**Kick-off: pavement delivery robot**

Delivery operators want to stop sending riders on short meal and grocery runs. We will build them a self-driving, battery-powered sidewalk delivery robot, 1,000 a year, sold in fleets. Factory cost should stay below €7,000 each with tooling written off over three years.

**Load.** 25 kg, in a weatherproof, locked space of at least 450 × 400 × 250 mm. A 400 × 300 mm crate must go in from above. Wheelchair users collect orders too, so the loading rim may be 750 mm high at most. A powered closure may press on a hand with no more than 75 N.

**Streets.** It passes 850 mm gates and turns round on a pavement 1.2 m wide. It climbs 1:12 kerb ramps fully loaded and stays put on them without power. It needs 90 mm of ground clearance, and all four wheels must keep their grip with one of them on a 40 mm step. Punctures may not end a shift.

**Duty.** 8 km/h top speed, and 12 hours and 50 km on a charge. Depot staff exchange the battery within two minutes; the public must not be able to. An emergency stop brings it to rest within 2 m, downhill included.

**Surroundings.** −10 to 40 °C, and rain of 60 mm an hour. Passers-by will push at its top with 100 N. Drivers must see it behind parked cars, so something bright has to stand at least 1.1 m high.

**Handling.** 70 kg empty, so that two people can lift it into a van.

**Given equipment.** The autonomy group supplies a lidar 100 mm across and 0.8 kg in mass, which needs a view all round, and a computer of 130 × 188 × 62 mm. The supply is 36 V.

Layout, materials, processes and suppliers are open. Please come back with a design and an honest verdict on each point above.

---

**Turning round in 1.2 m**

The pavement decides the running gear. Fixed wheels with skid steering are simple, but they drag loaded tyres sideways at every turn, which costs charge and rubber. Car-type steering can't turn round in 1.2 m. I therefore steer all four wheels, each on an arm that swings about an upright pivot.

The pivots stand at x ±200 and y ±330.5 mm, with each tyre's mid-plane 100 mm outboard. At atan(330.5/200) = 58.8° of toe-in all four axles meet in the middle and the robot spins in place. The outermost tyre edge then sweeps a circle of about 1,055 mm. I allow 60° of toe-in, and 30° of toe-out for parking with crossed wheels.

Four steering drives would be the obvious choice. The cost aim rules them out: one drive a side moves both arms through a double crank and two tie rods, in opposite senses. That link also helps the drive. Equal driving forces at the front and rear tyres turn both arms the same way, so they nearly cancel at the crank.

What remains is the worst case of steering with the wheels blocked, by a kerb for instance. I expect 78 kg empty, so 103 kg laden, or 253 N a wheel. At a grip of 0.8 and a lever of 0.1 m each wheel resists with 20 Nm, a side with 40 Nm. The geared motor gives 35 Nm rated and 70 Nm peak, so this is allowed only briefly. At peak I estimate 2.8 kN in the long tie rod. It is 10 mm thick and 390 mm between balls, and buckles at π²EI/L² = 6.1 kN.

Each pivot has two angular-contact bearings, back to back. A side force of 202 N at the ground and the 100 mm offset together give about 66 Nm there. Over some 47 mm between pressure centres that is 1.4 kN a bearing, or 1.5 kN with half the side force, well inside the static rating of a 25 × 52 × 15 bearing.

**Four tyres on uneven ground**

With four wheels on a stiff frame, one always lifts. Separate suspension at each wheel would cure that with four sets of links. Instead each side's wheels share a carrier that rocks ±3° on one cross axle, ±17 mm at the wheel. Two 40 N/mm springs, 125 mm either side of the axle, centre it with 22 Nm a degree. They are fitted 12 mm short and move 6.5 mm, so they never come loose.

One wheel on a 40 mm step rocks each side by 1.7°. Springs and friction damper then shift about 75 N between wheels, and the empty robot has 191 N on each.

The 25 mm stainless axle carries 506 N a side at the wheels, 165 mm beyond the set screw's dimple, and the springs' preload of 960 N, 39 mm beyond it. That is 121 Nm, or about 90 MPa; a kerb hit of three times the wheel load gives about 210 MPa, against a yield of about 240 MPa. Side force and fatigue at the dimple aren't in that sum; they must be added before release, and may call for a stronger steel.

**Motors inside the wheels**

On 1:12 the laden robot needs 84 N, plus about 20 N of rolling drag: 3.3 Nm a wheel. Gearless hub motors of 7 Nm rated and 20 Nm peak do this without chains or gearboxes, and leave the belly free for the battery. At 167 rpm a 127 mm wheel radius gives 8 km/h.

Spring-applied brakes of 4 Nm close in each hub when power fails: 4 × 4/0.127 = 126 N against the 84 N. The tyres are solid rubber with two rings of holes, so there is no air to lose. Each motor cable leaves through the hollow axle, hangs in a slack loop under the pivot and plugs into the wall of the belly.

**Stacking the box**

The belly is a channel 260 mm wide between the carriers, and holds battery, drivers and power board. The floor above it is at 296 mm. The body's sill is at 291 mm, 20 mm above a wheel at full rock, which reaches 271 mm. On the floor stands a cargo box of 464 × 520 × 300 mm, which puts the loading rim at 650 mm.

A hinged lid would stand some 475 mm above the rim when open, in the lidar's view. A roller shutter of 25 aluminium slats runs back and down behind the box instead. Its eight-tooth sprockets move it 160 mm a turn, so 45 rpm opens 460 mm in 3.8 s. The worm gear locks it. A motor torque of 1.5 Nm at 26.1 mm is 57 N, where the controller backs off. Two gutters under the slats' ends have outlets at both ends, so that one of them is always downhill.

The lidar stands on a mast above the roof. Two sheet uprights carry it straight to the floor, so a push at the top hardly loads the plastic shell. A flag on a thin pole gives the height for visibility.

The emergency stop is a red 40 mm button on a yellow plate, on a level pad of the roof beside the mast. Under a hood at the tail nobody would find it, and the shutter leaves no depth there for an exposed one.

**What deserves a tool at 1,000 a year**

The frame and belly are 5052 sheet, 2 and 3 mm, laser-cut and bent: no dies, and changes stay cheap. The shell is different. It needs bosses, flush seams and double curves, so it is moulded in ASA with 3.5 mm walls. The large plain cargo box is thermoformed in ABS, since an injection mould for its depth would eat the tooling money.

Plastic on aluminium moves. A side panel's farthest screw is 230 mm from its fixed one, and 45 K shifts it by about 0.9 mm, so the outer slots have ±1.5 mm.

Arms, carriers, rims and motor covers take the kerb hits. They are forged in 6061 and machined at their seats; at 2,000 to 4,000 a year the dies are shared well. The left running gear is the right one turned round, which saves a second set.

**Building and servicing**

The chassis is built first: boards in the belly, then axle, carriers with their wheels, springs and tie rods. The body is built on its floor plate and lowered on. Eight screws from below and one harness plug, behind the front end plate, free it again. Pods, battery and end plates follow. The 7.8 kg battery slides out at the tail behind a hatch with two keyed screws.

**Against the brief**

- Payload and space: met, 25 kg and 464 × 520 × 300 mm. The way in is 430 mm between the gutters and about 450 mm long, so the crate passes.
- Rim: met, 650 mm.
- Closing force: 57 N by the controller, to be tested. The motor's peak could give twice that, so a current limit in the body board's circuit, not in its program, holds it to 2.1 A. With 1.8 A for 1.5 Nm and 3.5 A for 3 Nm that is 1.76 Nm, or 67 N; 75 N × 26.1 mm = 1.96 Nm would be allowed.
- Gate: met. The robot is 659 mm wide, and 740 mm at the worst steering angle.
- Turning: met, about 1,055 mm.
- Clearance: met at rest, 104 mm under the arms' hubs. With the body pitched to its 3° stop the belly's end keeps 110 − 335 × sin 3° = 92 mm, to be measured laden, since the tyres give a little. At 5° it would come down to about 80 mm, and the 40 mm step needs only 1.7°.
- Ramp: met for climbing and holding.
- 40 mm step: about 115 N left on the lightest wheel if the mass is centred; to be tested.
- Punctures: met.
- Speed: met, 8 km/h.
- Charge: 12 h × 80 W + 50 km × 7.8 Wh = 1,350 Wh of 1,440 Wh. The consumption is an estimate, to be tested. The 90 Wh to spare don't cover what lithium-ion cells lose at −10 °C and with age, so the design needs a larger battery or a lower draw.
- Stop: estimated at 1.1 m on the level and 1.6 m down 1:12, with brakes and motor resistors together; to be tested.
- Battery exchange: keyed as asked; the two minutes are to be tested.
- Rain: one outlet is sized for 70 mm/h; to be tested, as are the seals at −10 and 40 °C.
- Heat: not shown. The cooling of computer and drivers at 40 °C is still to be calculated.
- Push: it won't tip, with 100 N × 0.85 m = 85 Nm against 765 N × 0.25 m = 191 Nm, empty and with its wheels turned in. I estimate about 10 MPa in the uprights' legs, but some 130 MPa in their bent feet; to be tested.
- Visibility: met, 1,298 mm.
- Lidar view: missed in the shadow of the 6 mm flag pole, some 1.6° wide. Can the autonomy group accept that?
- Computer and supply: met. The computer stands on a bulkhead ahead of the box, and battery, wheel motors and steering motors run at 36 V.
- Mass: missed, about 78 kg against 70 kg. Hub motors, brakes and forged running gear cost the difference. May the battery come out before lifting? That would leave about 70.5 kg; the frame must lose the rest, or some 8 kg if the battery stays in, and whatever the first robot weighs beyond my estimate. Which of its sheets can be pierced or thinned for that, and still be strong enough, has to be worked out.
- Factory cost: not costed. Parts, labour and tooling, spread over 3,000 robots, must be summed against the €7,000 before release.

Some weak spots stay open. The brakes have no hand release, so a dead robot has to be pushed aside with about 150 N; if the operators can't work with that, the brakes need a release lever. The box is larger than its opening, so it is rinsed in place through a drain. The shutter won't bear a person sitting on it; the brief doesn't ask for that, but a sign on each side panel, beside the shutter, forbids it. I'll ask the operators if a sign is enough, or if the slats must be stiffened.

The model that follows doesn't have the lighter frame yet. Next:

1. Add side force and fatigue to the axle's sum, and test stop and closing force; the release waits for them.
2. Correct the mass and the charge, calculate the cooling, sum the cost, measure the clearance laden and settle the lidar's view, also before release; trial robots needn't wait.

design.py (build123d, millimetres) builds the pieces and their assembly, and ends with product, the parts list, where each made piece names the folder of its shop programs. Its other words: bodies: what moves as one, the first standing still; joins: how the copies of a body hold; joints: a tree, each at 0 in the pose drawn; stops: copies that meet at the end of a range; loops: pins that close a linkage; couples: gears, screws, belts and cables; followers: pushed along until they touch; rolls: how it runs on the floor; springs: their two ends; cables: drawn only; order: each copy with the way it comes from, and how far; show: about six seconds of the product at work; along: threaded on before the wire is fixed; bends: pressed aside as the other moves; carries: the load of its use; yearly: how many are made in a year; spec: the ratings, loads, sizes and flows of such a product; drives: what moves each axis; tools: tool points with their payload. Part 1 of 4:

FILE: design.py
import math
from functools import cache

from build123d import *


# ---------------------------------------------------------------- main sizes
LENGTH, WIDTH, HEIGHT, CLEARANCE = 915, 659, 851, 110
WHEEL_R, TYRE_W = 127, 59
WHEEL_X, PIVOT_Y = (WIDTH - TYRE_W) / 2, LENGTH / 2 - WHEEL_R
PIVOT_X = 200
TOE_OUT, TOE_IN, ROCK = 30, 60, 3  # steering and rocking limits

# Body
HALF, REAR, FRONT, SILL, TOP = 278, -430, 436, 291, 650
LEAN, REAR_R, FRONT_R, TOP_R, SILL_R = 5.4, 65, 85, 40, 16
REAR_SEAM, FRONT_SEAM, REAR_GAP, FRONT_GAP, SEAM = -328, 332, 1, 1.5, 1
SILL_HOLE, SILL_HOLE_D = (308, 302), 4
LEDGE_W, LEDGE_T, TAPE_T, SEAM_PAD = 8, 3.5, 6, (10, 20)  # the lap under the roof's joints; its foam tape is squeezed 1.5 +- 0.8
SEAM_CHANNEL = [(2, 0), (10, 0.1), (10, 1.6), (3.4, 1.6), (3.4, 5), (-4.6, 5), (-9, 0.5), (-8, -0.4), (-3.9, 3.7), (2, 3.7)]  # along the wall, inward
WALL, TUCK, PANEL_DRAFT = 3.5, 11, 1
ARCH_Y, SKIRT_Y, SKIRT_Z = 226, 157, 254
DOOR_Y, DOOR_Z, DOOR_SLOPE = 177, 300, 32
MOUTH_X, MOUTH_REAR, MOUTH_FRONT = 228, -362, 113
DECK_X, DECK_FRONT, DECK_Z = HALF - TOP_R, 364, 716
MAST_Y, MAST_R, MAST_TOP_R, MAST_H, MAST_WALL, LIDAR_R = 280, 64, 55, 54, 2, 50
UPSTAND_R, UPSTAND_W, UPSTAND_H, LIDAR_SEAL, LIDAR_GROOVE = 52, 4.6, 5, (86, 2), (2.7, 1.5)
GRILLE, GRILLE_PITCH, GRILLE_ROWS, GRILLE_HOLE = (269, 412), 5.8, 11, 3.6
MARKER, MARKER_L, MARKER_H = (235, 620), 80, 8
CREASE_Y, CREASE_Z = (-156, 206), 587
SONAR_X, SONAR_Z, SONAR_MID_Z, SONAR_D, SONAR_PAD = 177, 322, 327, 18, 1
FRONT_SONAR_X, FRONT_PAD_R, FRONT_PAD_L = 216, (14, 27), 22
BEZEL = [(10.6, 0), (14.2, 0), (13.2, 1.2), (10.9, 1.2)]
GLUE_LINE = 0.1
SWITCH_FOOT, SWITCH_PLATE, SWITCH_D, SWITCH_DEPTH = (156, 262, 696), (60, 1.5), 22, 30  # the emergency stop, on the roof
TAIL_LAMP_L, TAIL_LAMP_W, TAIL_LAMP_H, TAIL_LAMP_Y = 260, 11, 10, -411.5
HEAD_LAMP_Z = 372
SCREEN_W, SCREEN_H, SCREEN_Z, SCREEN_T = 366, 216, 497, 2
LED_W, LED_H, LED_Z, LED_Y = 320, 160, 480, 394
HOOD_Y, HOOD_H, HOOD_LEAN, MICROPHONE = 115, 27, 22, (-118, 152, 669)
FLAG_FOOT, POLE_BACK, POLE_IN, POLE_L, POLE_D = (-161, 154, 680), 9, 4.5, 620, 6
FLAG_H, FLAG_TIP_H, FLAG_L, FLAG_T, SLEEVE_D, SLEEVE_L = 172, 122, 104, 1, 10, 186

# Frame and belly
THICK, THIN = 3, 2  # aluminium sheet
SPINE_X, SPINE_Z, END_Y, END_LEAN = 130, CLEARANCE + THIN, 335, 20
END_GAP, END_FOAM, CHEEK, CHEEK_W, HATCH_SHOULDER = 4, (10, 6), (6, 176), 26, 8
MOTOR_SOCKET_D, HARNESS_SOCKET_D, SOCKET_TAIL, SOCKET_MOUTH, PLUG_END = 16, 28, -14, 8, 22
AIR_OUTLET, WEEP_HOLE, LAMP_HOLE = (205, 221), (190, -402), 4
FLOOR_Z, FLOOR_X, FLOOR_REAR, FLOOR_FRONT = 296, 266, -417, 420
FLOOR_TOP, BAY_Z = FLOOR_Z + THICK, SPINE_Z + THICK
POD_LOW, POD_HIGH, POD_TURN = (228, 142, 132), (264, 154, 252), 54
FRAME_X, FRAME_TOP, BULKHEAD_Y = 248, 639.5, 195
REAR_TABS, FRONT_TABS, TAB_X, TAB_W = ((-388, 330), (-388, 535)), ((374, 340), (350, 590)), 259, 28
UPRIGHT_TOP_X, UPRIGHT_FOOT_X, UPRIGHT_W = 46, 150, 70
CARGO, CARGO_Y, BOX_WALL, BOX_R, BEARER_H = (464, 520, 300), -82, 2.5, 6, 12
DIVIDER_X = 213  # it lifts out between the gutters
BOX_Z, BEARER_X, BEARER_Y, BEARER_L = FLOOR_TOP + BEARER_H, 110, -25, 400
BATTERY, BATTERY_Y, RAIL_X, BUFFER_L = (180, 280, 105), -170, 92, 21

# Roller shutter
SLATS, PITCH, SLAT_X, KNUCKLE_R, BEAD_R, SOCKET_R = 25, 20, 230.5, 3.5, 2, 2.2
RUN_Z, RETURN_Z, RETURN_R, RETURN_END, LID_TRAVEL = 635, 305, 60, -235, 460
SPROCKET_TEETH, SPROCKET_X, SHAFT_Y, SHAFT_AF, JOURNAL_D = 8, 208, -385, 10, 8
SPROCKET_R = PITCH / 2 / math.sin(math.pi / SPROCKET_TEETH)
SHAFT_Z, LEAD_Y = RUN_Z - SPROCKET_R, SHAFT_Y + (SLATS - 1) * PITCH
TRACK_X, WEB_X, WEB_T, GUARD_T, TRACK_FRONT = 224, 231.5, 3, 1.5, 110
LID_MOTOR_X, SHOULDER_X, SPROCKET_L, SPROCKET_PIN, LID_BUSH_D = 198, 243, 14, 9, 12
CLIP_X, CLIP_GROOVE = FRAME_X + THIN + 2.6, (6, 0.75)  # DIN 6799
GUTTER_X, GUTTER_Y, GUTTER_Z, GUTTER_L, GUTTER_H, GUTTER_T, GUTTER_STOP = 215, -92, 615.5, 566, 13, 1.5, 8
DRAIN_Y, DRAIN_Z, HOSE_X, HOSE_BORE, HOSE_D, NOZZLE_D, NOZZLE_COLLAR, BOX_DRAIN_D = GUTTER_L / 2 - 14, GUTTER_Z + 5, 259, 6, 8, 6.3, 9, 12

# Side carrier and steering, on the right side
ROCK_Z, ROCK_D, BUSH_D, BUSH_IN, BUSH_OUT, BUSH_FLANGE = 202, 25, 28, 142.5, 203.5, 1.5
DAMPER_D, DAMPER_T, DISC_SPRING, AXLE_WASHER_T = 38, 3, (25.4, 50, 1.25, 1.9), 5  # DIN 2093 C 50, fitted 1.9 high
CROSS_AXLE_X = BUSH_OUT + 2 * DAMPER_T + DISC_SPRING[3]
AXLE_FLAT, AXLE_FLAT_L, SET_SCREW_Z, DIMPLE_D, DIMPLE_FLOOR = 10, 5.5, 5, 5.2, 9.5
BEAM_X, BEAM_W, BEAM_Z, BEAM_TOP, CEILING, FORGE_DRAFT = 189.5, 23, 178, 222, 217, 3
BARREL_R, BARREL_Z, BARREL_TOP, SPRING_POCKET = 34, 170, 226, 37
GEARBOX_BOSS_D, BOSS_BLEND = 83, 15
PIVOT_BEARING, PIVOT_SEAL, PIVOT_SEAT, PIVOT_ROOF = (25, 52, 15), (32, 45, 7), 216, 224  # 7205 B, back to back
PIVOT_LOW = PIVOT_SEAT - 2 * PIVOT_BEARING[2]
LOCKNUT_W, TAB_WASHER_T, TAB_SLOT_W, TAB_SLOT_FLOOR = 7, 1.25, 5, 10  # DIN 981 KM5 and DIN 5406 MB5
GEARBOX, GEARBOX_R, GEARBOX_PILOT, GEARBOX_PCD, CRANK_PCD = (192, 66), 31, 40, 52, 25
CRANK_BORE = 10.1  # free on the gearbox's 10 mm spigot, so that spigot and dowel go in together
LEVER_R, LEVER_ANGLE, CRANK_ANGLE, LEVER_Z, LEVER_T = 45, 165, -33, 228, 8
BALL_W, ROD_END_L, ROD_IN = 12, 36, 12  # ISO 12240-4 series K, M8
BALL_SPACER = (8.2, 12, 5)  # it lifts the rod end's shank clear of lever and crank
ROD_THREAD, LONG_ROD_D = 24, 10
ARM_Z = LEVER_Z + LEVER_T
ROD_Z = ARM_Z + BALL_SPACER[2] + BALL_W / 2
STOP_X, STOP_Y, STOP_Z = 196, 251, (184, 206)
BUFFER_X, BUFFER_Y, HORN_ANGLE, HORN_R = 188, 286, -52.5, 5  # the lever meets its buffer just beyond full toe-in, its horn just beyond full toe-out
LEVER_BUFFER, BUFFER_FLANGE, BUFFER_TAP = (13, 22, 14.5), (17, 1.5), 16
SPRING_X, SPRING_Y, SHELF_Z, SEAT_H, SPRING_D, SPRING_WIRE, BRACKET_T = 174, 125, 146, 3, 28, 4.5, 6
BRACKET_W, BRACKET_LEG, POST_TAP = 48, 122, 16
CAP_THREAD, CAP_PITCH, CAP_SKIRT, CAP_TOP, BUMP_STOP, BUMP_SQUEEZE = 36, 1.5, 206, 225, (14, 8), 2
SPRING_L = CEILING - SHELF_Z - SEAT_H

# Arm, x from its pivot
LEG_IN, LEG_OUT, LEG_HALF, ARM_TOP, ARM_BOSS_R = 36, 64, 34, 260, 23
NUT_FACE, AXLE_FACE, SPIGOT_R, SHANK_D, WASHER_Z = 30, 63, 19, 20, 255
THRUST_WASHER, AXLE_SPOT, LEVER_DOWEL_X, LEVER_DOWEL_D, DOWEL_FIT = (20.1, 32, 3), 36, 25, 8, 0.02
KEY_W, KEY_DEEP, KEY_HUB, KEY_L, STATOR_KEY_L, KINGPIN_KEY_L = 6, 3.5, 2.8, 22, 10, 14  # DIN 6885 A

# Hub motor, z outward from the tyre's mid-plane
SEAT_R, LIP_R, SEAT_HALF, CAP_R, COVER_PCD, COVER_SCREWS = 75, 79, 20, 50, 134, 6
TYRE_HOLES, TYRE_RINGS, GROOVES = 40, ((106, 8.5), (92, 7)), (-16, -8, 8, 16)
TYRE_BORE_R = 72  # as moulded; it is stretched 4 % on the rim
LUGS, LUG_D, LUG_DEEP = 6, 10, 4  # the tyre's ribs lie in grooves of the rim: 0.3 MPa at 20 Nm
ROTOR_R, STATOR_R, STATOR_BORE_R, STACK, SLOTS, POLES = 60, 53.5, 32, (-15, 13), 27, 30
INBOARD, OUTBOARD, AXLE_SEAL = (25, 47, 12), (15, 32, 9), (25, 37, 5)  # 6005, 6002, DIN 3760
INBOARD_Z, OUTBOARD_Z, SEAL_Z, HUB_D, HUB_Z, CABLE_BORE = -24, 15, -30, 22, (1, 14), 8.5
AXLE_KEY_Z, STATOR_KEY_Z, KINGPIN_KEY_Z, AXLE_END = -51, 7.5, 245, -91
BRAKE_R, BRAKE_END, BRAKE_DISC_R, BRAKE_DISC_Z, COVER_BOSS_R, COVER_FLAT = 36.5, 21, 33, (16.5, 19), 22.3, 19.5
ENCODER_RING, ENCODER_Z, ENCODER_GAP = (47.1, 54, 2.5), -12.5, 0.5
ENCODER_R, ENCODER_HEAD_Z = sum(ENCODER_RING[:2]) / 4, ENCODER_Z + ENCODER_RING[2] + ENCODER_GAP
BEARING_PRESS = (0.035, 0.025)  # for bearings with C3 clearance; the aluminium seats stay tight to 80 C
SHOULDER_Z, NUT_Z = (PIVOT_X + x - WHEEL_X for x in (AXLE_FACE + THRUST_WASHER[2], NUT_FACE))

# Boards: width, length
DRIVER_BOARD, POWER_BOARD, BODY_BOARD = (76, 96), (76, 232), (84, 130)
BOARD_T, BOARD_EDGE, STANDOFF_H = 1.6, 4.5, 8
HALL_R, HALL_ARC, HALL_Z = (31, STATOR_R), 70, -20.6
DRIVER_Y, POWER_Y = (50, 150, 250), 188  # rear wheel, steering, front wheel
DRIVER_PLUGS = {"supply": (-31, -31), "motor": (29, 0), "sensors": (12, -28), "can": (-16, -28), "angle": (-18, 41), "brake": (-24.5, -43.3)}
DRIVER_CLEAR = 26  # no pin stands under a driver this far either side of its motor plug
POWER_PLUGS = {"traction": (9, -104), "return": (-9, -104), "coil": (-20, -108), "resistor": (30, -44), "standing": (-24, -14), "computer": (-16, 108), "body": (2, 108), "run": (18, 108)}
POWER_OUT_X, POWER_OUT_Y, POWER_MID_Y = 30, (-86, 12, -68), -28
BODY_PLUGS = {"supply": (-20, 58), "run": (0, 58), "rear": (20, 58), "lid motor": (35, 35), "front": (35, 12), "stop": (35, -12), "right marker": (35, -35),
              "lid sensor": (18, -58), "left marker": (0, -58), "fan": (-18, -58)}

UP, DOWN, RIGHT, LEFT, AHEAD, BACK = (0, 0, 1), (0, 0, -1), (1, 0, 0), (-1, 0, 0), (0, 1, 0), (0, -1, 0)
BOTH = (1, -1)
BASE = (Align.CENTER, Align.CENTER, Align.MIN)


# ---------------------------------------------------------------- helpers
def tan(angle):
    return math.tan(math.radians(angle))


def polar(r, angle, about=(0, 0)):
    return about[0] + r * math.cos(math.radians(angle)), about[1] + r * math.sin(math.radians(angle))


def seat(at, way, x_dir=None):
    """A place whose z points along way: the side that a screw's head is on."""
    return Location(Plane(at, x_dir=x_dir or (AHEAD if way[0] else RIGHT), z_dir=way))


def behind(places, depth):
    """The far ends of screw holes, facing the other way: where their nuts sit."""
    return [p * Pos(0, 0, -depth) * Rot(180, 0, 0) for p in places]


def on_right(places):
    return [p for p in places if p.position.X > 0]


def outline(plane, points):
    """A closed sketch through (u, v) corners; a third number rounds that corner."""
    with BuildSketch(plane) as s:
        Polygon(*[p[:2] for p in points], align=None)
        for u, v, r in (p for p in points if len(p) > 2):
            fillet(s.vertices().sort_by_distance((u, v, 0))[0], r)
    return s.sketch


def mirrored(points):
    """Corners of a right half, followed by those of the left."""
    return [*points, *[(-p[0], *p[1:]) for p in reversed(points)]]


def half_section(points):
    """The (r, z) outline of a round piece."""
    return outline(Plane.XZ, points)


def rounded(plane, w, h, r, at=(0, 0)):
    with BuildSketch(plane) as s, Locations(at):
        RectangleRounded(w, h, r)
    return s.sketch


def drafted(plane, sketch, height, draft, edge_r=0):
    """A prism that narrows by the draft as it rises from the plane."""
    with BuildPart() as p:
        extrude(sketch, height, taper=draft)
        if edge_r:
            fillet(p.edges().group_by(Axis.Z)[-1], edge_r)
    return p.part.moved(Location(plane))


def block(x, y, z):
    return Solid.make_box(x[1] - x[0], y[1] - y[0], z[1] - z[0], Plane((x[0], y[0], z[0])))


def ring(bore, d, z0, z1):
    with BuildPart() as p:
        revolve(half_section([(bore / 2, z0), (d / 2, z0), (d / 2, z1), (bore / 2, z1)]), Axis.Z)
    return p.part


def screw_boss(d, start, length):
    """A cored, drafted boss for a thread-forming screw, from start under the screw's head."""
    grow = length * tan(0.6)
    with BuildPart() as p:
        revolve(half_section([(0.42 * d, -start), (d, -start), (d + grow, -start - length), (0.42 * d - grow, -start - length)]), Axis.Z)
    return p.part


def setback(angle, t):
    return 2 * t * tan(angle / 2)


def flange(plane, a, b, angle, t, shape, r=None):
    """A bend on the edge a-b of a sheet that lies on the plane, left of that edge, and the wall beyond it.
    shape: the wall's length, or its corners measured from b. Gives the solid and the wall's plane."""
    r = r or t
    start, end, normal = plane.from_local_coords(a), plane.from_local_coords(b), plane.z_dir
    along, width = (start - end).normalized(), (start - end).length
    centre, way = (end + normal * (t + r), along) if angle > 0 else (end - normal * r, -along)
    turn = Axis((0, 0, 0), way)
    wall = Plane(centre + (end - centre).rotate(turn, abs(angle)), x_dir=along, z_dir=normal.rotate(turn, abs(angle)))
    corners = shape if isinstance(shape, list) else [(0, 0), (width, 0), (width, shape, 3), (0, shape, 3)]
    with BuildPart() as p:
        revolve(Face(Wire.make_polygon([start, end, end + normal * t, start + normal * t])), Axis(centre, way), abs(angle))
        extrude(outline(wall, corners), t)
    return p.part, wall


def strip(width, length):
    return [(0, 0), (width, 0), (width, length), (0, length)]


def other_hand(part):
    with BuildPart() as p:
        mirror(part, Plane.YZ)
    return p.part


def board_holes(size):
    x, y = (v / 2 - BOARD_EDGE for v in size)
    return [Pos(i * x, row, BOARD_T) for i in BOTH for row in ((y, POWER_MID_Y, -y) if size == POWER_BOARD else (y, -y))]


def front_y(z):
    return FRONT - (z - SILL) * tan(LEAN)


def front_seam_y(z):
    return FRONT_SEAM - (z - SILL) * tan(LEAN)


def belly_y(z):
    return END_Y + (z - SPINE_Z) * tan(END_LEAN)


# ---------------------------------------------------------------- places
SIDES = [Location(), Rot(0, 0, 180)]  # the left running gear is the right one turned round
PIVOTS = [side * Pos(PIVOT_X, j * PIVOT_Y) for side in SIDES for j in BOTH]
WHEELS = [p * seat((WHEEL_X - PIVOT_X, 0, WHEEL_R), RIGHT, UP) for p in PIVOTS]
LEVERS = [p * place for p, place in zip(PIVOTS, 2 * [Pos(0, 0, LEVER_Z), Pos(0, 0, ARM_Z) * Rot(180, 0, 0)])]
DRIVES = [side * Pos(*GEARBOX) for side in SIDES]
LINKS = [(polar(LEVER_R, crank, GEARBOX), polar(LEVER_R, j * LEVER_ANGLE, (PIVOT_X, j * PIVOT_Y))) for crank, j in ((LEVER_ANGLE, 1), (CRANK_ANGLE, -1))]
ROD_L = [round(math.dist(*link) - 2 * (ROD_END_L - ROD_IN)) for link in LINKS]
ROD_ENDS = [side * seat((*a, ROD_Z), UP, (b[0] - a[0], b[1] - a[1], 0)) for side in SIDES for link in LINKS for a, b in (link, link[::-1])]
RODS = [[end * seat(((math.dist(*LINKS[k]) - ROD_L[k]) / 2, 0, 0), RIGHT) for end in ROD_ENDS[2 * k::4]] for k in (0, 1)]
SPRINGS = [side * Pos(SPRING_X, j * SPRING_Y, SHELF_Z) for side in SIDES for j in BOTH]
STOPS = [side * seat((STOP_X, j * STOP_Y, sum(STOP_Z) / 2), RIGHT, (0, j, 0)) for side in SIDES for j in BOTH]
BUFFERS = [side * Pos(BUFFER_X, j * BUFFER_Y, BEAM_TOP) for side in SIDES for j in BOTH]
COLLARS = [side * seat((SPINE_X, 0, ROCK_Z), RIGHT, UP) for side in SIDES]
SLAT_PLACES = [*[Pos(0, LEAD_Y - k * PITCH, RUN_Z) for k in range(1, SLATS)], Pos(0, SHAFT_Y, RUN_Z) * Rot(180 / SPROCKET_TEETH, 0, 0) * Pos(0, -PITCH, 0)]
LID_AXIS = [seat((0, SHAFT_Y, SHAFT_Z), (i, 0, 0), UP) for i in BOTH]
SPROCKETS = [axis * Pos(0, 0, SPROCKET_X) * side for axis, side in zip(LID_AXIS, SIDES)]
MAST = Pos(0, MAST_Y, DECK_Z)
POLE = Pos(*FLAG_FOOT) * Rot(POLE_BACK, POLE_IN, 0)
SLEEVE = POLE * Pos(0, 0, POLE_L - SLEEVE_L)
CLIP_Z = (44, 172)
HOOD_FACE = Pos(0, HOOD_Y, TOP) * Rot(90 - HOOD_LEAN, 0, 0)
LID_CAMERA = HOOD_FACE * Pos(0, 17, 0)
STOP_SWITCH = Pos(*SWITCH_FOOT)
SCREEN = Pos(0, front_y(SCREEN_Z), SCREEN_Z) * Rot(LEAN - 90, 0, 0) * Pos(0, 0, -SCREEN_T)
SIDE_CAMERAS = [seat((i * (HALF - 12), 273, 574), (i, 0, 0)) for i in BOTH]
FRONT_CAMERAS = [seat((x, front_y(z) - back, z), AHEAD) for x, z, back in ((-40, 584, 14), (40, 584, 14), (0, 350, 12))]
REAR_SONARS = [seat((x, REAR - pad, z), BACK) for x, z, pad in ((-SONAR_X, SONAR_Z, SONAR_PAD), (0, SONAR_MID_Z, 0), (SONAR_X, SONAR_Z, SONAR_PAD))]
FRONT_SONARS = [seat((i * FRONT_SONAR_X, FRONT - 3, SONAR_MID_Z), AHEAD) for i in BOTH]
GRILLES = [seat((i * (HALF - 14), *GRILLE), (i, 0, 0)) for i in BOTH]
MARKERS = [seat((i * (HALF - 7), *MARKER), (i, 0, 0)) for i in BOTH]
SIGNS = [seat((i * HALF, -250, 580), (i, 0, 0)) for i in BOTH]
TAIL_LAMP = seat((0, TAIL_LAMP_Y, FLOOR_Z), DOWN)
TAIL_LEAD = TAIL_LAMP * Pos(30, 0)
HEAD_LAMP = seat((0, front_y(HEAD_LAMP_Z) + 1.5 - TAIL_LAMP_H, HEAD_LAMP_Z), AHEAD)
END_FACES = [side * Pos(0, END_Y, SPINE_Z) * Rot(90 - END_LEAN, 0, 0) for side in SIDES]
HATCH_SCREWS = [face * seat((i * (SPINE_X + 1 + THIN), 165, 16), (i, 0, 0)) for face in END_FACES for i in BOTH]
GUTTERS = [Pos(0, GUTTER_Y) * side for side in SIDES]
GUTTER_HOLES = [seat((WEB_X, j * DRAIN_Y, DRAIN_Z), RIGHT, DOWN) for j in BOTH]
DRAINS = [gutter * hole for gutter in GUTTERS for hole in GUTTER_HOLES]
HOSES = [gutter * Pos(HOSE_X, j * DRAIN_Y, FLOOR_Z - 3) for gutter in GUTTERS for j in BOTH]
BOX_DRAIN = Pos(190, -215, BOX_Z + BOX_WALL)

# Electrical units
DRIVERS = [Pos(i * 80, y, SPINE_Z + STANDOFF_H) * Rot(0, 0, 90 - 90 * i) for i in BOTH for y in DRIVER_Y]
POWER = Pos(0, POWER_Y, SPINE_Z + STANDOFF_H)
BODY = seat((145, BULKHEAD_Y + STANDOFF_H, 470), AHEAD)
COMPUTER, ROUTER = seat((0, BULKHEAD_Y + THIN, 430), AHEAD), seat((-145, BULKHEAD_Y + THIN, 480), AHEAD)
CONTACTOR, FUSE, IMU = Pos(0, 49, BAY_Z), Pos(0, 14, BAY_Z), Pos(-50, 300, FLOOR_TOP)
RESERVE, RESISTOR, MAIN_SWITCH = (seat((i * (SPINE_X - THICK), y, z), (-i, 0, 0)) for i, y, z in ((-1, 222, 240), (1, 222, 240), (1, -320, 255)))
SOCKET = Pos(0, BATTERY_Y + BATTERY[1] / 2, BAY_Z)
LED_PANEL = seat((0, LED_Y, LED_Z), AHEAD)
ANTENNAS = [Pos(x, 220, FRAME_TOP) for x in (-155, -90, 90, 155)]
MOTOR_SOCKETS = [side * seat((SPINE_X, y, z), RIGHT) for side in SIDES for y, z in ((260, 156), (-260, 156), (-40, 166))]
HARNESS_SOCKET = seat((40, 320, FLOOR_Z), DOWN)
LID_MAGNET_X = 100

# Screws, each at the underside of its head or sleeve flange
COVER_HOLES = [Pos(*polar(COVER_PCD / 2, k * 360 / COVER_SCREWS), SEAT_HALF + 3) for k in range(COVER_SCREWS)]
GEARBOX_HOLES = [Pos(*polar(GEARBOX_PCD / 2, 45 + 90 * k), BEAM_TOP) for k in range(4)]
CRANK_HOLES = [Pos(*polar(CRANK_PCD / 2, 90 * k), ARM_Z) for k in range(4)]
CRANK_DOWEL, DOWEL_SEAT = Pos(*polar(CRANK_PCD / 2, 135), ARM_Z), 4.98
COLLAR_HOLES = [seat((*polar(22, 45 + 90 * k), -THICK), DOWN) for k in range(4)]
STOP_HOLES = [Pos(0, j * (STOP_Z[1] - STOP_Z[0]) / 2, 6) for j in BOTH]
BRACKET_HOLES = [seat((SPINE_X + BRACKET_T - SPRING_X, 0, z), RIGHT) for z in (30, BRACKET_LEG)]
COLLAR_SCREWS = [c * h for c in COLLARS for h in COLLAR_HOLES]
STOP_SCREWS = [s * h for s in STOPS for h in STOP_HOLES]
BRACKET_SCREWS = [s * h for s in SPRINGS for h in BRACKET_HOLES]
FLOOR_SCREWS = [seat((i * 145, y, FLOOR_Z - THICK), DOWN) for i in BOTH for y in (-384, -232, 232, 384)]  # with the harness plug they free the whole body
POD_SCREWS = [side * seat((110, j * (y + DRIVER_CLEAR), CLEARANCE), DOWN) for side in SIDES for y in DRIVER_Y[:2] for j in BOTH]
RAIL_SCREWS = [seat((i * (RAIL_X + 7), BATTERY_Y + j * 100, SPINE_Z), DOWN) for i in BOTH for j in BOTH]
BAY_UNIT_SCREWS = [unit * Pos(i * x, y, 4) for unit, x, y in ((SOCKET, 36, 10), (CONTACTOR, 28, 0), (FUSE, 33, 0)) for i in BOTH]
WALL_UNIT_SCREWS = [unit * Pos(i * x, 0, 4) for unit, x in ((RESERVE, 72), (RESISTOR, 49), (MAIN_SWITCH, 24)) for i in BOTH]
BAY_BOARD_SCREWS = [*[d * h for d in DRIVERS for h in board_holes(DRIVER_BOARD)], *[POWER * h for h in board_holes(POWER_BOARD)]]
BODY_BOARD_SCREWS = [BODY * h for h in board_holes(BODY_BOARD)]
FRAME_SCREWS = [Pos(i * 259.5, y, FLOOR_TOP + THIN) for i in BOTH for y in (-335, -195, 195, 320)]
BULKHEAD_SCREWS = [seat((i * (FRAME_X + THIN), BULKHEAD_Y + 15, z), (i, 0, 0)) for i in BOTH for z in (345, 480, 590)]
UPRIGHT_SCREWS = [Pos(i * (UPRIGHT_FOOT_X + 20), MAST_Y + j * 22, FLOOR_TOP + THICK) for i in BOTH for j in BOTH]
COMPUTER_HOLES = [Pos(i * 58, j * 87, 4) for i in BOTH for j in BOTH]
ROUTER_HOLES = [Pos(0, j * 62, 4) for j in BOTH]
UNIT_SCREWS = [*[COMPUTER * h for h in COMPUTER_HOLES], *[ROUTER * h for h in ROUTER_HOLES]]
IMU_SCREWS = [IMU * Pos(i * 24, 0, 4) for i in BOTH]
TRACK_EARS = [*[(-335 + 86 * k, RUN_Z - 13) for k in range(6)], (-397, 490), (-397, 375)]
TRACK_SCREWS, SLIDE_SCREWS = ([seat((i * (FRAME_X + THIN), y, z), (i, 0, 0)) for i in BOTH for y, z in ears] for ears in (TRACK_EARS[:1], TRACK_EARS[1:]))
TRACK_FLOAT = 2.5  # each way; the farthest ear needs 0.7 for shrinkage and 1.7 for 45 K
FOOT_SCREWS, FOOT_T = [seat((i * 241, RETURN_END - 9, FLOOR_Z), DOWN) for i in BOTH], 4
GUARD_Y, LUG_Z = SHAFT_Y - SPROCKET_R - (FRAME_TOP - RUN_Z), SHAFT_Z - 7
LUG_SCREWS = [seat((i * 237.3, GUARD_Y - GUARD_T, LUG_Z), BACK) for i in BOTH]
TRACK_INSERTS = [insert for foot, lug in zip(FOOT_SCREWS, LUG_SCREWS) for insert in (foot * Pos(0, 0, -THICK - GUARD_T), lug * Pos(0, 0, -GUARD_T))]
GUTTER_EARS = [(GUTTER_Y + j * 130, RUN_Z - 11) for j in BOTH]
GUTTER_RIVETS = [seat((i * (WEB_X + WEB_T), y, z), (i, 0, 0)) for i in BOTH for y, z in GUTTER_EARS]
GUARD_SCREWS = [Pos(i * 240, -370, FRAME_TOP + GUARD_T) for i in BOTH]
STRIP_Y, STRIP_L, STRIP_T = (MOUTH_FRONT + MOUTH_REAR) / 2, MOUTH_FRONT - MOUTH_REAR - 2, 2.5
STRIP_X, LEDGE_X, LEDGE_Y, LEDGE_Z = MOUTH_X - 0.5, DECK_X + LEDGE_W, MOUTH_FRONT - 0.5, FRAME_TOP + STRIP_T
STRIP_SCREWS = [Pos(i * 240, STRIP_Y + y, FRAME_TOP + STRIP_T) for i in BOTH for y in (-190, 0, 190)]
LID_MOTOR_HOLES = [(-34, -11), (-34, 11), (-48, 0)]
LID_MOTOR_SCREWS = [LID_AXIS[0] * Pos(u, v, FRAME_X + THIN) for u, v in LID_MOTOR_HOLES]
BOX_SCREWS = [Pos(i * BEARER_X, BEARER_Y + j * 170, BOX_Z + BOX_WALL) for i in BOTH for j in BOTH]
REAR_SCREWS = [seat((i * TAB_X, y + THIN, z), AHEAD) for i in BOTH for y, z in REAR_TABS]
FRONT_SCREWS = [seat((i * TAB_X, y - THIN, z), BACK) for i in BOTH for y, z in FRONT_TABS]
SIDE_SCREW_Y, SIDE_SCREW_Z, KEYHOLE, HANGER_NECK, HANGER_SLOT, HANGER_HEAD = (-290, -60, 160), (340, 619), 6.5, 5.5, 5.8, 11
PANEL_FLOAT = 1.5  # each way; the farthest screw needs 0.5 for shrinkage and 0.9 for 45 K
SIDE_SCREWS = [seat((i * FRAME_X, y, z), (-i, 0, 0)) for i in BOTH for y in SIDE_SCREW_Y for z in SIDE_SCREW_Z]
LOCK_SCREWS = [seat((i * 259.5, j * 245, FLOOR_Z), DOWN) for i in BOTH for j in BOTH]
DOOR_SCREWS = [side * seat((POD_HIGH[0] - THIN, y, 277), LEFT) for side in SIDES for y in (-100, 100)]
DECK_SCREWS = [seat((i * 205, 220, FRAME_TOP - THIN), DOWN) for i in BOTH]
MAST_HOLES = [seat((i * 27, j * 27, -WALL - THICK), DOWN) for i in BOTH for j in BOTH]
CAMERA_HOLES = [seat((i * 17, 0, -2), DOWN) for i in BOTH]
GRILLE_HOLES = [seat((i * 35.75, j * 35.75, -4), DOWN) for i in BOTH for j in BOTH]  # 80 mm fan pattern
LED_HOLES = [seat((i * (LED_W / 2 + 9), j * 60, -2), DOWN) for i in BOTH for j in BOTH]

# Clinch nuts, pins and standoffs, by the sheet that they are pressed into
SPINE_NUTS_M4 = behind(BAY_UNIT_SCREWS + WALL_UNIT_SCREWS, 4 + THICK)
SPINE_NUTS_M5 = behind(POD_SCREWS, THIN + THICK)
SPINE_NUTS_M6 = [*behind(BRACKET_SCREWS, BRACKET_T + THICK), *behind(HATCH_SCREWS, THIN + 1 + THICK)]
SPINE_STANDOFFS = [s * Pos(0, 0, -BOARD_T - STANDOFF_H) for s in BAY_BOARD_SCREWS]
FLOOR_NUTS_M4 = [seat((s.position.X, s.position.Y, FLOOR_Z), DOWN) for s in FRAME_SCREWS + BOX_SCREWS + IMU_SCREWS + UPRIGHT_SCREWS]
FLOOR_NUTS_M5 = behind(FLOOR_SCREWS, 2 * THICK)
POD_PINS = [side * Pos(236, j * 120, FLOOR_Z - THIN) for side in SIDES for j in BOTH]
END_PINS = [side * Pos(i * 70, 317, CLEARANCE) for side in SIDES for i in BOTH]
BULKHEAD_NUTS = [*behind(BULKHEAD_SCREWS, 2 * THIN), *behind(UNIT_SCREWS, 4 + THIN)]
BULKHEAD_STANDOFFS = [s * Pos(0, 0, -BOARD_T - STANDOFF_H) for s in BODY_BOARD_SCREWS]


# ---------------------------------------------------------------- body shell
@cache
def end_skin(seam, end, lean, corner, inset):
    """The solid form of the nose or tail beyond its seam, inset from the outer face."""
    way = math.copysign(1, end)
    with BuildPart() as p:
        faces = []
        for y in (seam - way * inset, end - way * inset):
            draft = inset + way * (y - seam) * tan(PANEL_DRAFT)
            corners = [(i * (HALF - draft), y - (z - SILL) * tan(lean), z) for i, z in ((1, SILL + draft), (1, TOP - draft), (-1, TOP - draft), (-1, SILL + draft))]
            faces.append(corners)
        sides = [[faces[0][k - 1], faces[0][k], faces[1][k], faces[1][k - 1]] for k in range(4)]
        add(Solid(Shell([Face(Wire.make_polygon(c)) for c in faces + sides])))

        def beyond_seam():
            return [e for e in p.edges() if way * (e.center().Y + (e.center().Z - SILL) * tan(lean) - seam) > 2]

        fillet([e for e in beyond_seam() if abs(e.tangent_at().Z) > 0.9], corner - inset)
        fillet([e for e in beyond_seam() if e.center().Z > TOP - 10], TOP_R - inset)
        fillet([e for e in beyond_seam() if e.center().Z < SILL + 10], SILL_R - inset)
    return p.part


def underside_opening():
    """What the tucked-in lower edges of nose and tail leave open."""
    x = HALF - TUCK
    corners = mirrored([(x - 1.6, REAR + TUCK, REAR_R - TUCK), (x, REAR_SEAM + 1), (x, FRONT_SEAM - 3), (x - 1.6, FRONT - TUCK - 2, FRONT_R - TUCK)])
    with BuildPart() as p:
        extrude(outline(Plane.XY.offset(SILL - 5), corners), 15)
    return p.part


def deck_outline(z, grow=0.0):
    return outline(Plane.XY.offset(z), mirrored([(DECK_X + grow, MOUTH_FRONT - grow, 14 + grow), (DECK_X + grow, DECK_FRONT + grow, FRONT_R - TOP_R + grow)]))


@cache
def rear_skin():
    with BuildPart() as p:
        add(end_skin(REAR_SEAM, REAR, 0, REAR_R, 0))
        for sonar in REAR_SONARS[::2]:
            add(drafted(Plane(sonar).offset(-2), rounded(Plane.XY, 44, 30, 7, (-4, 1)), 2, 30))
        for sonar in REAR_SONARS:
            revolve(sonar * half_section(BEZEL), Axis(sonar.position, BACK))
    return p.part


@cache
def make_rear_panel():
    with BuildPart() as room:
        add(end_skin(REAR_SEAM, REAR, 0, REAR_R, WALL))
        with Locations(*REAR_SCREWS):
            add(screw_boss(4.2, THIN, 40), mode=Mode.SUBTRACT)
    with BuildPart() as p:
        add(rear_skin())
        add(room.part, mode=Mode.SUBTRACT)
        add(underside_opening(), mode=Mode.SUBTRACT)
        extrude(outline(Plane.XY.offset(TOP - 10), mirrored([(MOUTH_X, MOUTH_REAR), (MOUTH_X + 0.5, REAR_SEAM + 2)])), 15, mode=Mode.SUBTRACT)
        with Locations(*REAR_SONARS):
            Hole(SONAR_D / 2, 8)
    return p.part


def sonar_swell(inset):
    """The nose's lower corners swell to a level face for their sonars."""
    face, root = (r - inset for r in FRONT_PAD_R)
    return round_solid([(root, -FRONT_PAD_L), (face + 0.4 * inset, -inset, 4.5 - inset)])


@cache
def front_skin():
    with BuildPart() as p:
        add(end_skin(FRONT_SEAM, FRONT, LEAN, FRONT_R, 0))
        add(drafted(Plane(SCREEN * Pos(0, 0, 4) * Rot(180, 0, 0)), rounded(Plane.XY, SCREEN_W + 2.5, SCREEN_H + 2.5, 26), 4, 10), mode=Mode.SUBTRACT)
        with Locations(*FRONT_SONARS):
            add(sonar_swell(0))
    return p.part


@cache
def make_front_panel():
    with BuildPart() as room:  # everything inside
        add(end_skin(FRONT_SEAM, FRONT, LEAN, FRONT_R, WALL))
        add(drafted(Plane(SCREEN * Rot(180, 0, 0)), rounded(Plane.XY, SCREEN_W + 11, SCREEN_H + 11, 30), WALL, 30), mode=Mode.SUBTRACT)
        with Locations(*FRONT_SONARS):
            add(sonar_swell(WALL))
        with Locations(*FRONT_SCREWS):
            add(screw_boss(4.2, THIN, 40), mode=Mode.SUBTRACT)
        with Locations(*[LED_PANEL * h for h in LED_HOLES]):
            add(screw_boss(3.5, 2, 30), mode=Mode.SUBTRACT)
        with Locations(*[c * h for c in FRONT_CAMERAS for h in CAMERA_HOLES]):
            add(screw_boss(2.9, 2, 16), mode=Mode.SUBTRACT)
    with BuildPart() as p:
        add(front_skin())
        add(room.part, mode=Mode.SUBTRACT)
        add(underside_opening(), mode=Mode.SUBTRACT)
        corners = mirrored([(DECK_X + 1, MAST_Y), (DECK_X + 0.1, DECK_FRONT + 0.7, FRONT_R - TOP_R)])
        extrude(outline(Plane.XY.offset(TOP - 10), corners), 15, mode=Mode.SUBTRACT)
        add(drafted(Plane(LED_PANEL), rounded(Plane.XY, LED_W + 2, LED_H + 2, 6), 40, 1), mode=Mode.SUBTRACT)
        add(drafted(Plane(HEAD_LAMP).offset(-2), rounded(Plane.XY, TAIL_LAMP_L + 0.25, TAIL_LAMP_W + 0.25, 3.1), 14, 1), mode=Mode.SUBTRACT)
        with Locations(*FRONT_CAMERAS):
            Hole(8.2, 20)
        with Locations(*FRONT_SONARS):
            Hole(SONAR_D / 2, 10)
    return p.part


@cache
def flank(inset):
    """The solid form of the right side with its skirt between the wheels."""
    with BuildSketch(Plane.YZ.offset(MOUTH_X - inset)) as side_view:
        add(outline(Plane.XY, mirrored([(SKIRT_Y, SKIRT_Z, 40), (ARCH_Y, SILL, 40), (350, SILL), (350, TOP + 20)])))
        if inset:
            offset(amount=-inset)
    with BuildPart() as p:
        extrude(side_view.sketch, HALF - MOUTH_X)
        fillet([e for e in p.edges().group_by(Axis.X)[-1] if e.center().Z < SILL + 10], SILL_R - inset)
        top = TOP - inset
        corners = [(DECK_X - 20, 200), (HALF + 5, 200), (HALF + 5, top - TOP_R - 5), (HALF - inset, top - TOP_R - 5), (HALF - inset, top - (TOP_R - inset) * tan(PANEL_DRAFT), TOP_R - inset), (DECK_X - 20, top + 20 * tan(PANEL_DRAFT))]
        extrude(outline(Plane.XZ, corners), 400, both=True, mode=Mode.INTERSECT)
    return p.part


@cache
def side_skin():
    with BuildPart() as p:
        add(flank(0))
        stations = ((CREASE_Y[0], -0.1), (CREASE_Y[0] + 130, 1), (CREASE_Y[1] - 70, 1), (CREASE_Y[1], -0.1))
        loft([outline(Plane.XZ.offset(-y), [(HALF - deep, CREASE_Z), (HALF - deep + 2, CREASE_Z - 10), (HALF - deep + 2, CREASE_Z + 0.6)]) for y, deep in stations], ruled=True, mode=Mode.SUBTRACT)
    return p.part


def door_outline(grow):
    return outline(Plane.XY, mirrored([(DOOR_Y + grow + 60 * tan(DOOR_SLOPE), DOOR_Z - 60), (DOOR_Y + grow * 0.6, DOOR_Z + grow, 10 + grow)]))


@cache
def side_moulding():
    sole = FLOOR_TOP + THIN
    grille = [(GRILLE[0] + i * GRILLE_PITCH, GRILLE[1] + j * GRILLE_PITCH) for n in [GRILLE_ROWS // 2] for i in range(-n, n + 1) for j in range(-n, n + 1) if abs(i * j) < n * n]
    with BuildPart() as duct:  # from the grille to the fan or speaker
        revolve(half_section([(39.5, 0), (41.3, 0), (41.5, 12), (39.3, 12)]), Axis.Z)
    with BuildPart() as room:  # bosses
        add(flank(WALL))
        with Locations(*on_right(SIDE_SCREWS)):
            add(screw_boss(4.2, THIN, 27), mode=Mode.SUBTRACT)
        with Locations(*[SIDE_CAMERAS[0] * h for h in CAMERA_HOLES]):
            add(screw_boss(2.9, 2, 10), mode=Mode.SUBTRACT)
        with Locations(*[GRILLES[0] * h for h in GRILLE_HOLES]):
            add(screw_boss(2.9, 4, 12), mode=Mode.SUBTRACT)
        with Locations(GRILLES[0]):
            add(duct.part, mode=Mode.SUBTRACT)
        with Locations(*[seat((HALF, lock.position.Y, sole + z), LEFT) for lock in on_right(LOCK_SCREWS) for z in (1.85, 9)]):  # two ribs for each lock screw
            add(drafted(Plane.XY, rounded(Plane.XY, 18, 3.9, 1), 24, 0.6), mode=Mode.SUBTRACT)
    with BuildPart() as p:
        add(side_skin())
        add(room.part, mode=Mode.SUBTRACT)
        front = [(front_seam_y(z) - FRONT_GAP, z) for z in (200, 700)]
        add(drafted(Plane.YZ.offset(MOUTH_X - 1), outline(Plane.XY, [*front, (REAR_SEAM + REAR_GAP, 700), (REAR_SEAM + REAR_GAP, 200)]), 60, 0.6), mode=Mode.INTERSECT)
        add(block((200, HALF - TUCK), (-400, 400), (200, FLOOR_TOP)), mode=Mode.SUBTRACT)
        add(drafted(Plane((HALF + 1, 0, 0), x_dir=BACK, z_dir=LEFT), door_outline(SEAM), 20, 1), mode=Mode.SUBTRACT)
        extrude(deck_outline(TOP - 10, 0.7), 15, mode=Mode.SUBTRACT)
        add(drafted(Plane(MARKERS[0]).offset(-2), rounded(Plane.XY, MARKER_L + 0.15, MARKER_H + 0.15, 3.1), 12, 1), mode=Mode.SUBTRACT)
        with Locations(SIDE_CAMERAS[0]):
            Hole(8.2, 15)
        with Locations(seat((HALF, *SILL_HOLE), LEFT)):
            Cone(SILL_HOLE_D / 2, SILL_HOLE_D / 2 + 0.2, TUCK, align=BASE, mode=Mode.SUBTRACT)
        with BuildSketch(Plane.YZ.offset(HALF - WALL - 1)), Locations(*grille):
            Circle(GRILLE_HOLE / 2)
        extrude(amount=WALL + 2, mode=Mode.SUBTRACT)
    return p.part


@cache
def make_right_panel():
    with BuildPart() as p:
        add(side_moulding())
        with Locations(*on_right(LOCK_SCREWS)):
            Hole(1.4, 19)
    return p.part


@cache
def make_left_panel():
    return other_hand(make_right_panel())


@cache
def make_sill_door():
    with BuildPart() as p:
        add(flank(0))
        add(flank(WALL), mode=Mode.SUBTRACT)
        add(drafted(Plane.YZ.offset(HALF - TUCK), door_outline(-SEAM), 20, 0.6), mode=Mode.INTERSECT)
        with Locations(*on_right(DOOR_SCREWS)):
            add(screw_boss(3.5, THIN, 11.5))
        with Locations(seat((HALF, 45, 279), RIGHT)):
            Hole(2, 5)
    return p.part


def ledge_side(low, high, level=False):
    """A layer on the deck's ledge, seen from the side: ahead of the seam it falls with the nose's draft, unless its underside is level."""
    tops = [(y, LEDGE_Z - max(y - front_seam_y(TOP), 0) * tan(PANEL_DRAFT)) for y in (LEDGE_Y - 1, front_seam_y(TOP), DECK_FRONT + 2 * LEDGE_W)]
    return outline(Plane.YZ, [*[(y, (LEDGE_Z if level else z) + low) for y, z in tops], *[(y, z + high) for y, z in reversed(tops)]])


def deck_ledge():  # reaches under the side and front panels
    sole = LEDGE_Z - LEDGE_T
    plan = outline(Plane.XY, mirrored([(LEDGE_X, LEDGE_Y), (LEDGE_X, DECK_FRONT + LEDGE_W, FRONT_R - TOP_R + LEDGE_W)]))
    with BuildPart() as p:
        add(drafted(Plane.XY.offset(sole), plan, LEDGE_T + 1, PANEL_DRAFT))
        extrude(ledge_side(-LEDGE_T, 0, level=True), HALF, both=True, mode=Mode.INTERSECT)
        loft([deck_outline(sole, (TOP - 3 - sole) * tan(PANEL_DRAFT)), deck_outline(TOP - 3)], ruled=True)
    return p.part


@cache
def deck_skin(inset):
    """The deck rising to the mast, with the camera's hood, pads for the flag and the stop switch, and an upstand that keeps rain from the holes under the mast."""
    side = inset * 0.6
    with BuildPart() as p:
        across = 2 * (MAST_R + 1.5 - side)
        top = outline(Plane.XY.offset(DECK_Z - inset), mirrored([(across / 2, MAST_Y + j * across / 2, across / 2 - 1) for j in (-1, 1)]))
        loft([deck_outline(TOP - inset, -side), top], ruled=True)
        extrude(deck_outline(TOP - inset, -side), -3)
        face = HOOD_Y + inset * 0.7
        foot = outline(Plane.XY.offset(TOP - inset), mirrored([(22 - side, face, 6), (52 - side, 160, 20), (20, 185, 6)]))
        crown = outline(Plane.XY.offset(TOP + HOOD_H - inset), mirrored([(9.5 - side, face + HOOD_H * tan(HOOD_LEAN), 4), (14 - side, 160, 10), (7, 172, 3)]))
        loft([foot, crown], ruled=True)
        with Locations(POLE * Pos(0, 0, -inset - 16)):
            Cone(23 - side, 12 - side, 16, align=BASE)
        with Locations(STOP_SWITCH * Pos(0, 0, -inset - 36)):
            Cone(SWITCH_PLATE[0] / 2 + 5 - inset, SWITCH_PLATE[0] / 2 + 1.5 - inset, 36, align=BASE)
        if inset:
            loft([deck_outline(LEDGE_Z - 2 * LEDGE_T, 0.15 - side), deck_outline(TOP - inset - 3, -side)], ruled=True)
        else:
            add(deck_ledge())
            wall = mirrored([(UPSTAND_W / 2 + 0.2, 0), (UPSTAND_W / 2, UPSTAND_H)])
            revolve(MAST * half_section([(UPSTAND_R + r, z) for r, z in wall]), Axis(MAST.position, UP))
    return p.part


@cache
def deck_moulding():
    with BuildPart() as room:
        add(deck_skin(WALL))
        with Locations(*DECK_SCREWS):
            add(screw_boss(4.2, THIN, 40), mode=Mode.SUBTRACT)
    with BuildPart() as p:
        add(deck_skin(0))
        add(room.part, mode=Mode.SUBTRACT)
        lid_way = outline(Plane.XY, mirrored([(TRACK_X + 0.7, MOUTH_FRONT + j * 10) for j in (-1, 1)]))
        add(drafted(Plane.XY.offset(TOP - 13), lid_way, 10, PANEL_DRAFT), mode=Mode.SUBTRACT)
        with Locations(*DECK_SCREWS):
            add(screw_boss(4.2, THIN, TOP - 3 - FRAME_TOP))
        with Locations(MAST):
            Hole(17, 6)
        with Locations(*[MAST * h for h in MAST_HOLES]):
            Hole(4.3, 8)
        with Locations(STOP_SWITCH):
            Hole((SWITCH_D + 0.3) / 2, 6)
        with Locations(MICROPHONE):
            Hole(1.5, 15)
    return p.part


@cache
def make_deck():
    with BuildPart() as p:
        add(deck_moulding())
        with Locations(POLE):
            Hole(4.25, 6)
        with Locations(LID_CAMERA):
            Hole(5, 6)
    return p.part


@cache
def make_camera_bezel():
    with BuildPart() as p:
        extrude(outline(Plane.XY, mirrored([(13, 2.2, 1), (6.5, 29, 5)])), 2)
        with Locations((0, 17, 0)):
            Hole(3.5)
    return p.part


@cache
def make_screen():
    with BuildPart() as p:
        extrude(rounded(Plane.XY, SCREEN_W, SCREEN_H, 25), SCREEN_T)
        with Locations(*[(c.position.X, SCREEN_Z - c.position.Z) for c in FRONT_CAMERAS[:2]]):  # the cameras look out past the tint
            Hole(9)
    return p.part


def lens(length, width, height):
    with BuildPart() as p:
        extrude(rounded(Plane.XY, length, width, 3), height, taper=1)
        fillet(p.edges().group_by(Axis.Z)[-1], 1.5)
        extrude(rounded(Plane.XY, length - 3.6, width - 3.6, 1.2), height - 2, taper=1, mode=Mode.SUBTRACT)
    return p.part


@cache
def make_marker_lens():
    return lens(MARKER_L, MARKER_H, 7.5)


@cache
def make_tail_lens():
    return lens(TAIL_LAMP_L, TAIL_LAMP_W, TAIL_LAMP_H)


@cache
def make_mast():
    """A cup, drawn mouth up; the lidar's screws clamp it to the uprights through four spacers."""
    inner = MAST_TOP_R + (MAST_R - MAST_TOP_R) * MAST_WALL / MAST_H - MAST_WALL
    with BuildPart() as p:
        revolve(half_section([(15, 0), (MAST_TOP_R, 0, 2.5 * MAST_WALL), (MAST_R, MAST_H - 0.3), (MAST_R - MAST_WALL, MAST_H), (inner, MAST_WALL, 1.5 * MAST_WALL), (15, MAST_WALL)]), Axis.Z)
        with Locations(*[(h.position.X, h.position.Y) for h in MAST_HOLES]):
            Hole(2.25, 3)
    return p.part


@cache
def make_mast_spacer():
    return ring(5, 8, 0, WALL + MAST_H - MAST_WALL)


PITCHES = {3: 0.5, 4: 0.7, 5: 0.8, 6: 1, 8: 1.25, 10: 1.5}


def tapped(d, start, depth):
    """A blind tapped hole from start under a screw's head, drilled three pitches deeper."""
    core, end = (d - PITCHES[d]) / 2, -start - depth
    floor = end - 3 * PITCHES[d]
    with BuildPart() as p:
        revolve(half_section([(0, -start), (d / 2, -start), (d / 2, end), (core, end), (core, floor), (0, floor - core * tan(20))]), Axis.Z)
    return p.part


FLAG_SOCKET = [(3.2, -14), (4, -13.2), (4, 0), (8, 0), (8, 8), (5, 13), (5, 20)]


@cache
def make_flag_socket():
    with BuildPart() as p:
        revolve(half_section([(0, -14), *FLAG_SOCKET, (3.05, 20), (3.05, 3), (0, 3 - 3.05 * tan(20))]), Axis.Z)
    return p.part


@cache
def make_flag_sleeve():
    return ring(POLE_D + 0.2, SLEEVE_D, 0, SLEEVE_L)


def vane_plane(r):
    return Plane((r + FLAG_T, 0, 0), x_dir=BACK, z_dir=LEFT)


def vanes(r, low, high, shape):
    """Sheet folded square round the sleeve: one wing points back, the other left."""
    plane = vane_plane(r)
    with BuildPart() as p:
        extrude(outline(plane, shape), FLAG_T)
        add(flange(plane, (0, high), (0, low), 90, FLAG_T, [(c[1] - low, c[0], *c[2:]) for c in shape], r)[0])
    return p.part


@cache
def make_flag():
    top = SLEEVE_L - 4
    return vanes(SLEEVE_D / 2, top - FLAG_H, top, [(0, top - FLAG_H), (FLAG_L, top - FLAG_TIP_H, 12), (FLAG_L, top + 4, 14), (0, top)])


@cache
def make_flag_clip():
    return vanes(SLEEVE_D / 2 + FLAG_T, -11, 11, [(0, -11), (16, -11, 4), (16, 11, 4), (0, 11)])


# ---------------------------------------------------------------- frame and belly
def pierced(part, *groups):
    """Sheet with its holes: each group is a diameter and the places near which it is cut."""
    with BuildPart() as p:
        add(part)
        for d, places in groups:
            with Locations(*places):
                Hole(d / 2, 9)
    return p.part


@cache
def make_spine():
    x, y, low, high = SPINE_X - 2 * THICK, END_Y - END_GAP, SPINE_Z + 2 * THICK, FLOOR_Z - 2 * THICK
    knee, reach = (belly_y(z) - y - END_GAP / math.cos(math.radians(END_LEAN)) for z in (low + 3, high))
    base = Plane.XY.offset(SPINE_Z)
    with BuildPart() as p:
        extrude(outline(base, mirrored([(x, -y), (x, y)])), THICK)
        for i in BOTH:
            a, b = (2 * y + reach, high - low), (-reach, high - low)
            wall, plane = flange(base, (i * x, -i * y), (i * x, i * y), 90, THICK, [(0, 0), (2 * y, 0), (2 * y + knee, 3), a, b, (-knee, 3)])
            add(wall)
            add(flange(plane, a, b, -90, THICK, 26)[0])
    return pierced(p.part, (4.2, SPINE_STANDOFFS), (4.5, RAIL_SCREWS), (5.4, SPINE_NUTS_M4), (6.4, SPINE_NUTS_M5), (6.6, COLLAR_SCREWS),
                   (5.5, FLOOR_SCREWS + END_PINS), (8.7, SPINE_NUTS_M6), (MOTOR_SOCKET_D + 0.4, MOTOR_SOCKETS), (ROCK_D + 1, COLLARS))


@cache
def make_end_plate():
    """The nose plate; turned round, the battery hatch. It is pushed up, its tongues into the floor and its pins into the spine,
    and locked through its cheeks by two screws that only the fleet's key turns."""
    x, bend = SPINE_X + 1 - THIN, 90 - END_LEAN
    y = END_Y - THIN * tan(bend / 2)
    rise = (FLOOR_Z - 1 - SPINE_Z) / math.cos(math.radians(END_LEAN)) - THIN * tan(bend / 2)
    top = mirrored([(x - 2, 0), (x - 2, 2), (x, CHEEK[0]), (x, CHEEK[1]), (x - 1, rise, 3), (100, rise), (99, rise + 5), (81, rise + 5), (80, rise)])
    base = Plane.XY.offset(CLEARANCE)
    with BuildPart() as p:
        extrude(outline(base, mirrored([(x - 2, y - 30, 6), (x - 2, y)])), THIN)
        wall, plane = flange(base, (x - 2, y), (2 - x, y), bend, THIN, [(c[0] + x - 2, *c[1:]) for c in top])
        add(wall)
        for i in BOTH:
            add(flange(plane, *[(x - 2 + i * x, v) for v in CHEEK[::i]], 90, THIN, CHEEK_W)[0])
    return pierced(p.part, (5.5, END_PINS[:2]), (HATCH_SHOULDER + 0.6, HATCH_SCREWS[:2]))


POD_FACE = Plane((POD_LOW[0], 0, POD_LOW[2]), x_dir=BACK, z_dir=(POD_LOW[2] - POD_HIGH[2], 0, POD_HIGH[0] - POD_LOW[0]))


@cache
def make_pod():
    """The belly's side bulge over the steering drive; the carrier passes through its slanting ends."""
    (x0, y0, z0), (x1, y1, z1) = POD_LOW, POD_HIGH
    lean, fall = math.degrees(math.atan2(x1 - x0, z1 - z0)), math.degrees(math.atan2(z0 - CLEARANCE, x0 - SPINE_X))
    knee = 90 - lean - fall
    low, high = setback(knee, THIN), math.hypot(x1 - x0, z1 - z0) - setback(lean, THIN)
    face, low_y, high_y = POD_FACE, y0 - 3, y1 - 3

    def spot(plane, x, z):
        u, v, o = plane.x_dir, plane.y_dir, plane.origin
        det = u.X * v.Z - u.Z * v.X
        return ((x - o.X) * v.Z - (z - o.Z) * v.X) / det, (u.X * (z - o.Z) - u.Z * (x - o.X)) / det

    with BuildPart() as p:
        extrude(outline(face, mirrored([(low_y, low), (y0, low + 3), (y1, high - 3), (high_y, high)])), THIN)
        tall = FLOOR_Z - z1 - setback(lean, THIN) - 2 * THIN
        wall, plane = flange(face, (high_y, high), (-high_y, high), lean, THIN, strip(2 * high_y, tall))
        add(wall)
        add(flange(plane, (2 * high_y, tall), (0, tall), 90, THIN, 34)[0])
        run = math.hypot(x0 - SPINE_X, z0 - CLEARANCE) - low - setback(fall, THIN)
        spread = 60
        a, b = (2 * low_y + spread, run), (-spread, run)
        wall, plane = flange(face, (-low_y, low), (low_y, low), knee, THIN, [(0, 0), (2 * low_y, 0), (a[0], run - 8), a, b, (b[0], run - 8)])
        add(wall)
        add(flange(plane, a, b, fall, THIN, 26)[0])
        for i in BOTH:
            a, b = [(i * y0, low + 3), (i * y1, high - 3)][::i]
            plane = flange(face, a, b, POD_TURN, THIN, 10)[1]
            top, foot = [(0, 0), (math.dist(a, b), 0)][::i]
            edge = [spot(plane, x, z) for x, z in ((SPINE_X + 3, CLEARANCE + 4), (SPINE_X + 3, 144), (208, 144), (208, FLOOR_Z - 3), (222, FLOOR_Z - 5), (252, FLOOR_Z - 5))]
            add(flange(face, a, b, POD_TURN, THIN, [top, foot, *edge])[0])
    return pierced(p.part, (5.5, on_right(POD_SCREWS)), (5.5, on_right(POD_PINS)), (4, on_right(DOOR_SCREWS)))


def lock_slots(z):
    """The side panels' lock screws move with them along y."""
    with BuildSketch(Plane.XY.offset(z)) as s, Locations(*[(screw.position.X, screw.position.Y) for screw in LOCK_SCREWS]):
        SlotCenterToCenter(2 * PANEL_FLOAT, 4, rotation=90)
    return s.sketch


@cache
def make_floor():
    with BuildPart() as p:
        with BuildSketch(Plane.XY.offset(FLOOR_Z)):
            add(outline(Plane.XY, mirrored([(FLOOR_X, FLOOR_REAR, 58), (FLOOR_X, FLOOR_FRONT, 78)])))
            with GridLocations(180, 2 * belly_y(FLOOR_Z + 1.5) + THIN, 2, 2):
                Rectangle(22, 4.5, mode=Mode.SUBTRACT)
            with Locations(AIR_OUTLET), GridLocations(9, 0, 7, 1):
                SlotOverall(30, 5, rotation=90, mode=Mode.SUBTRACT)
            with Locations(*mirrored([WEEP_HOLE])):
                Circle(HOSE_D / 2, mode=Mode.SUBTRACT)
        extrude(amount=THICK)
        extrude(lock_slots(FLOOR_Z), THICK, mode=Mode.SUBTRACT)
    return pierced(p.part, (6.4, FLOOR_NUTS_M5), (6, POD_PINS), (5.4, FLOOR_NUTS_M4), (HARNESS_SOCKET_D + 0.4, [HARNESS_SOCKET]),
                   (LAMP_HOLE, [TAIL_LEAD]), (3.6, FOOT_SCREWS), (HOSE_D, HOSES), (BOX_DRAIN_D + 2, [BOX_DRAIN * Pos(0, 0, -BEARER_H)]))


def keyhole(play):
    """A hanger screw's head goes in above; its shoulder drops into the neck, and has this play to each side."""
    neck, head = HANGER_SLOT / 2 + play, HANGER_HEAD / 2 + 1
    return outline(Plane.XY, mirrored([(neck, -HANGER_SLOT / 2, 2), (neck, 1, 1), (head, 3.5, 3), (head, KEYHOLE + HANGER_HEAD / 2 + 0.3, 5)]))
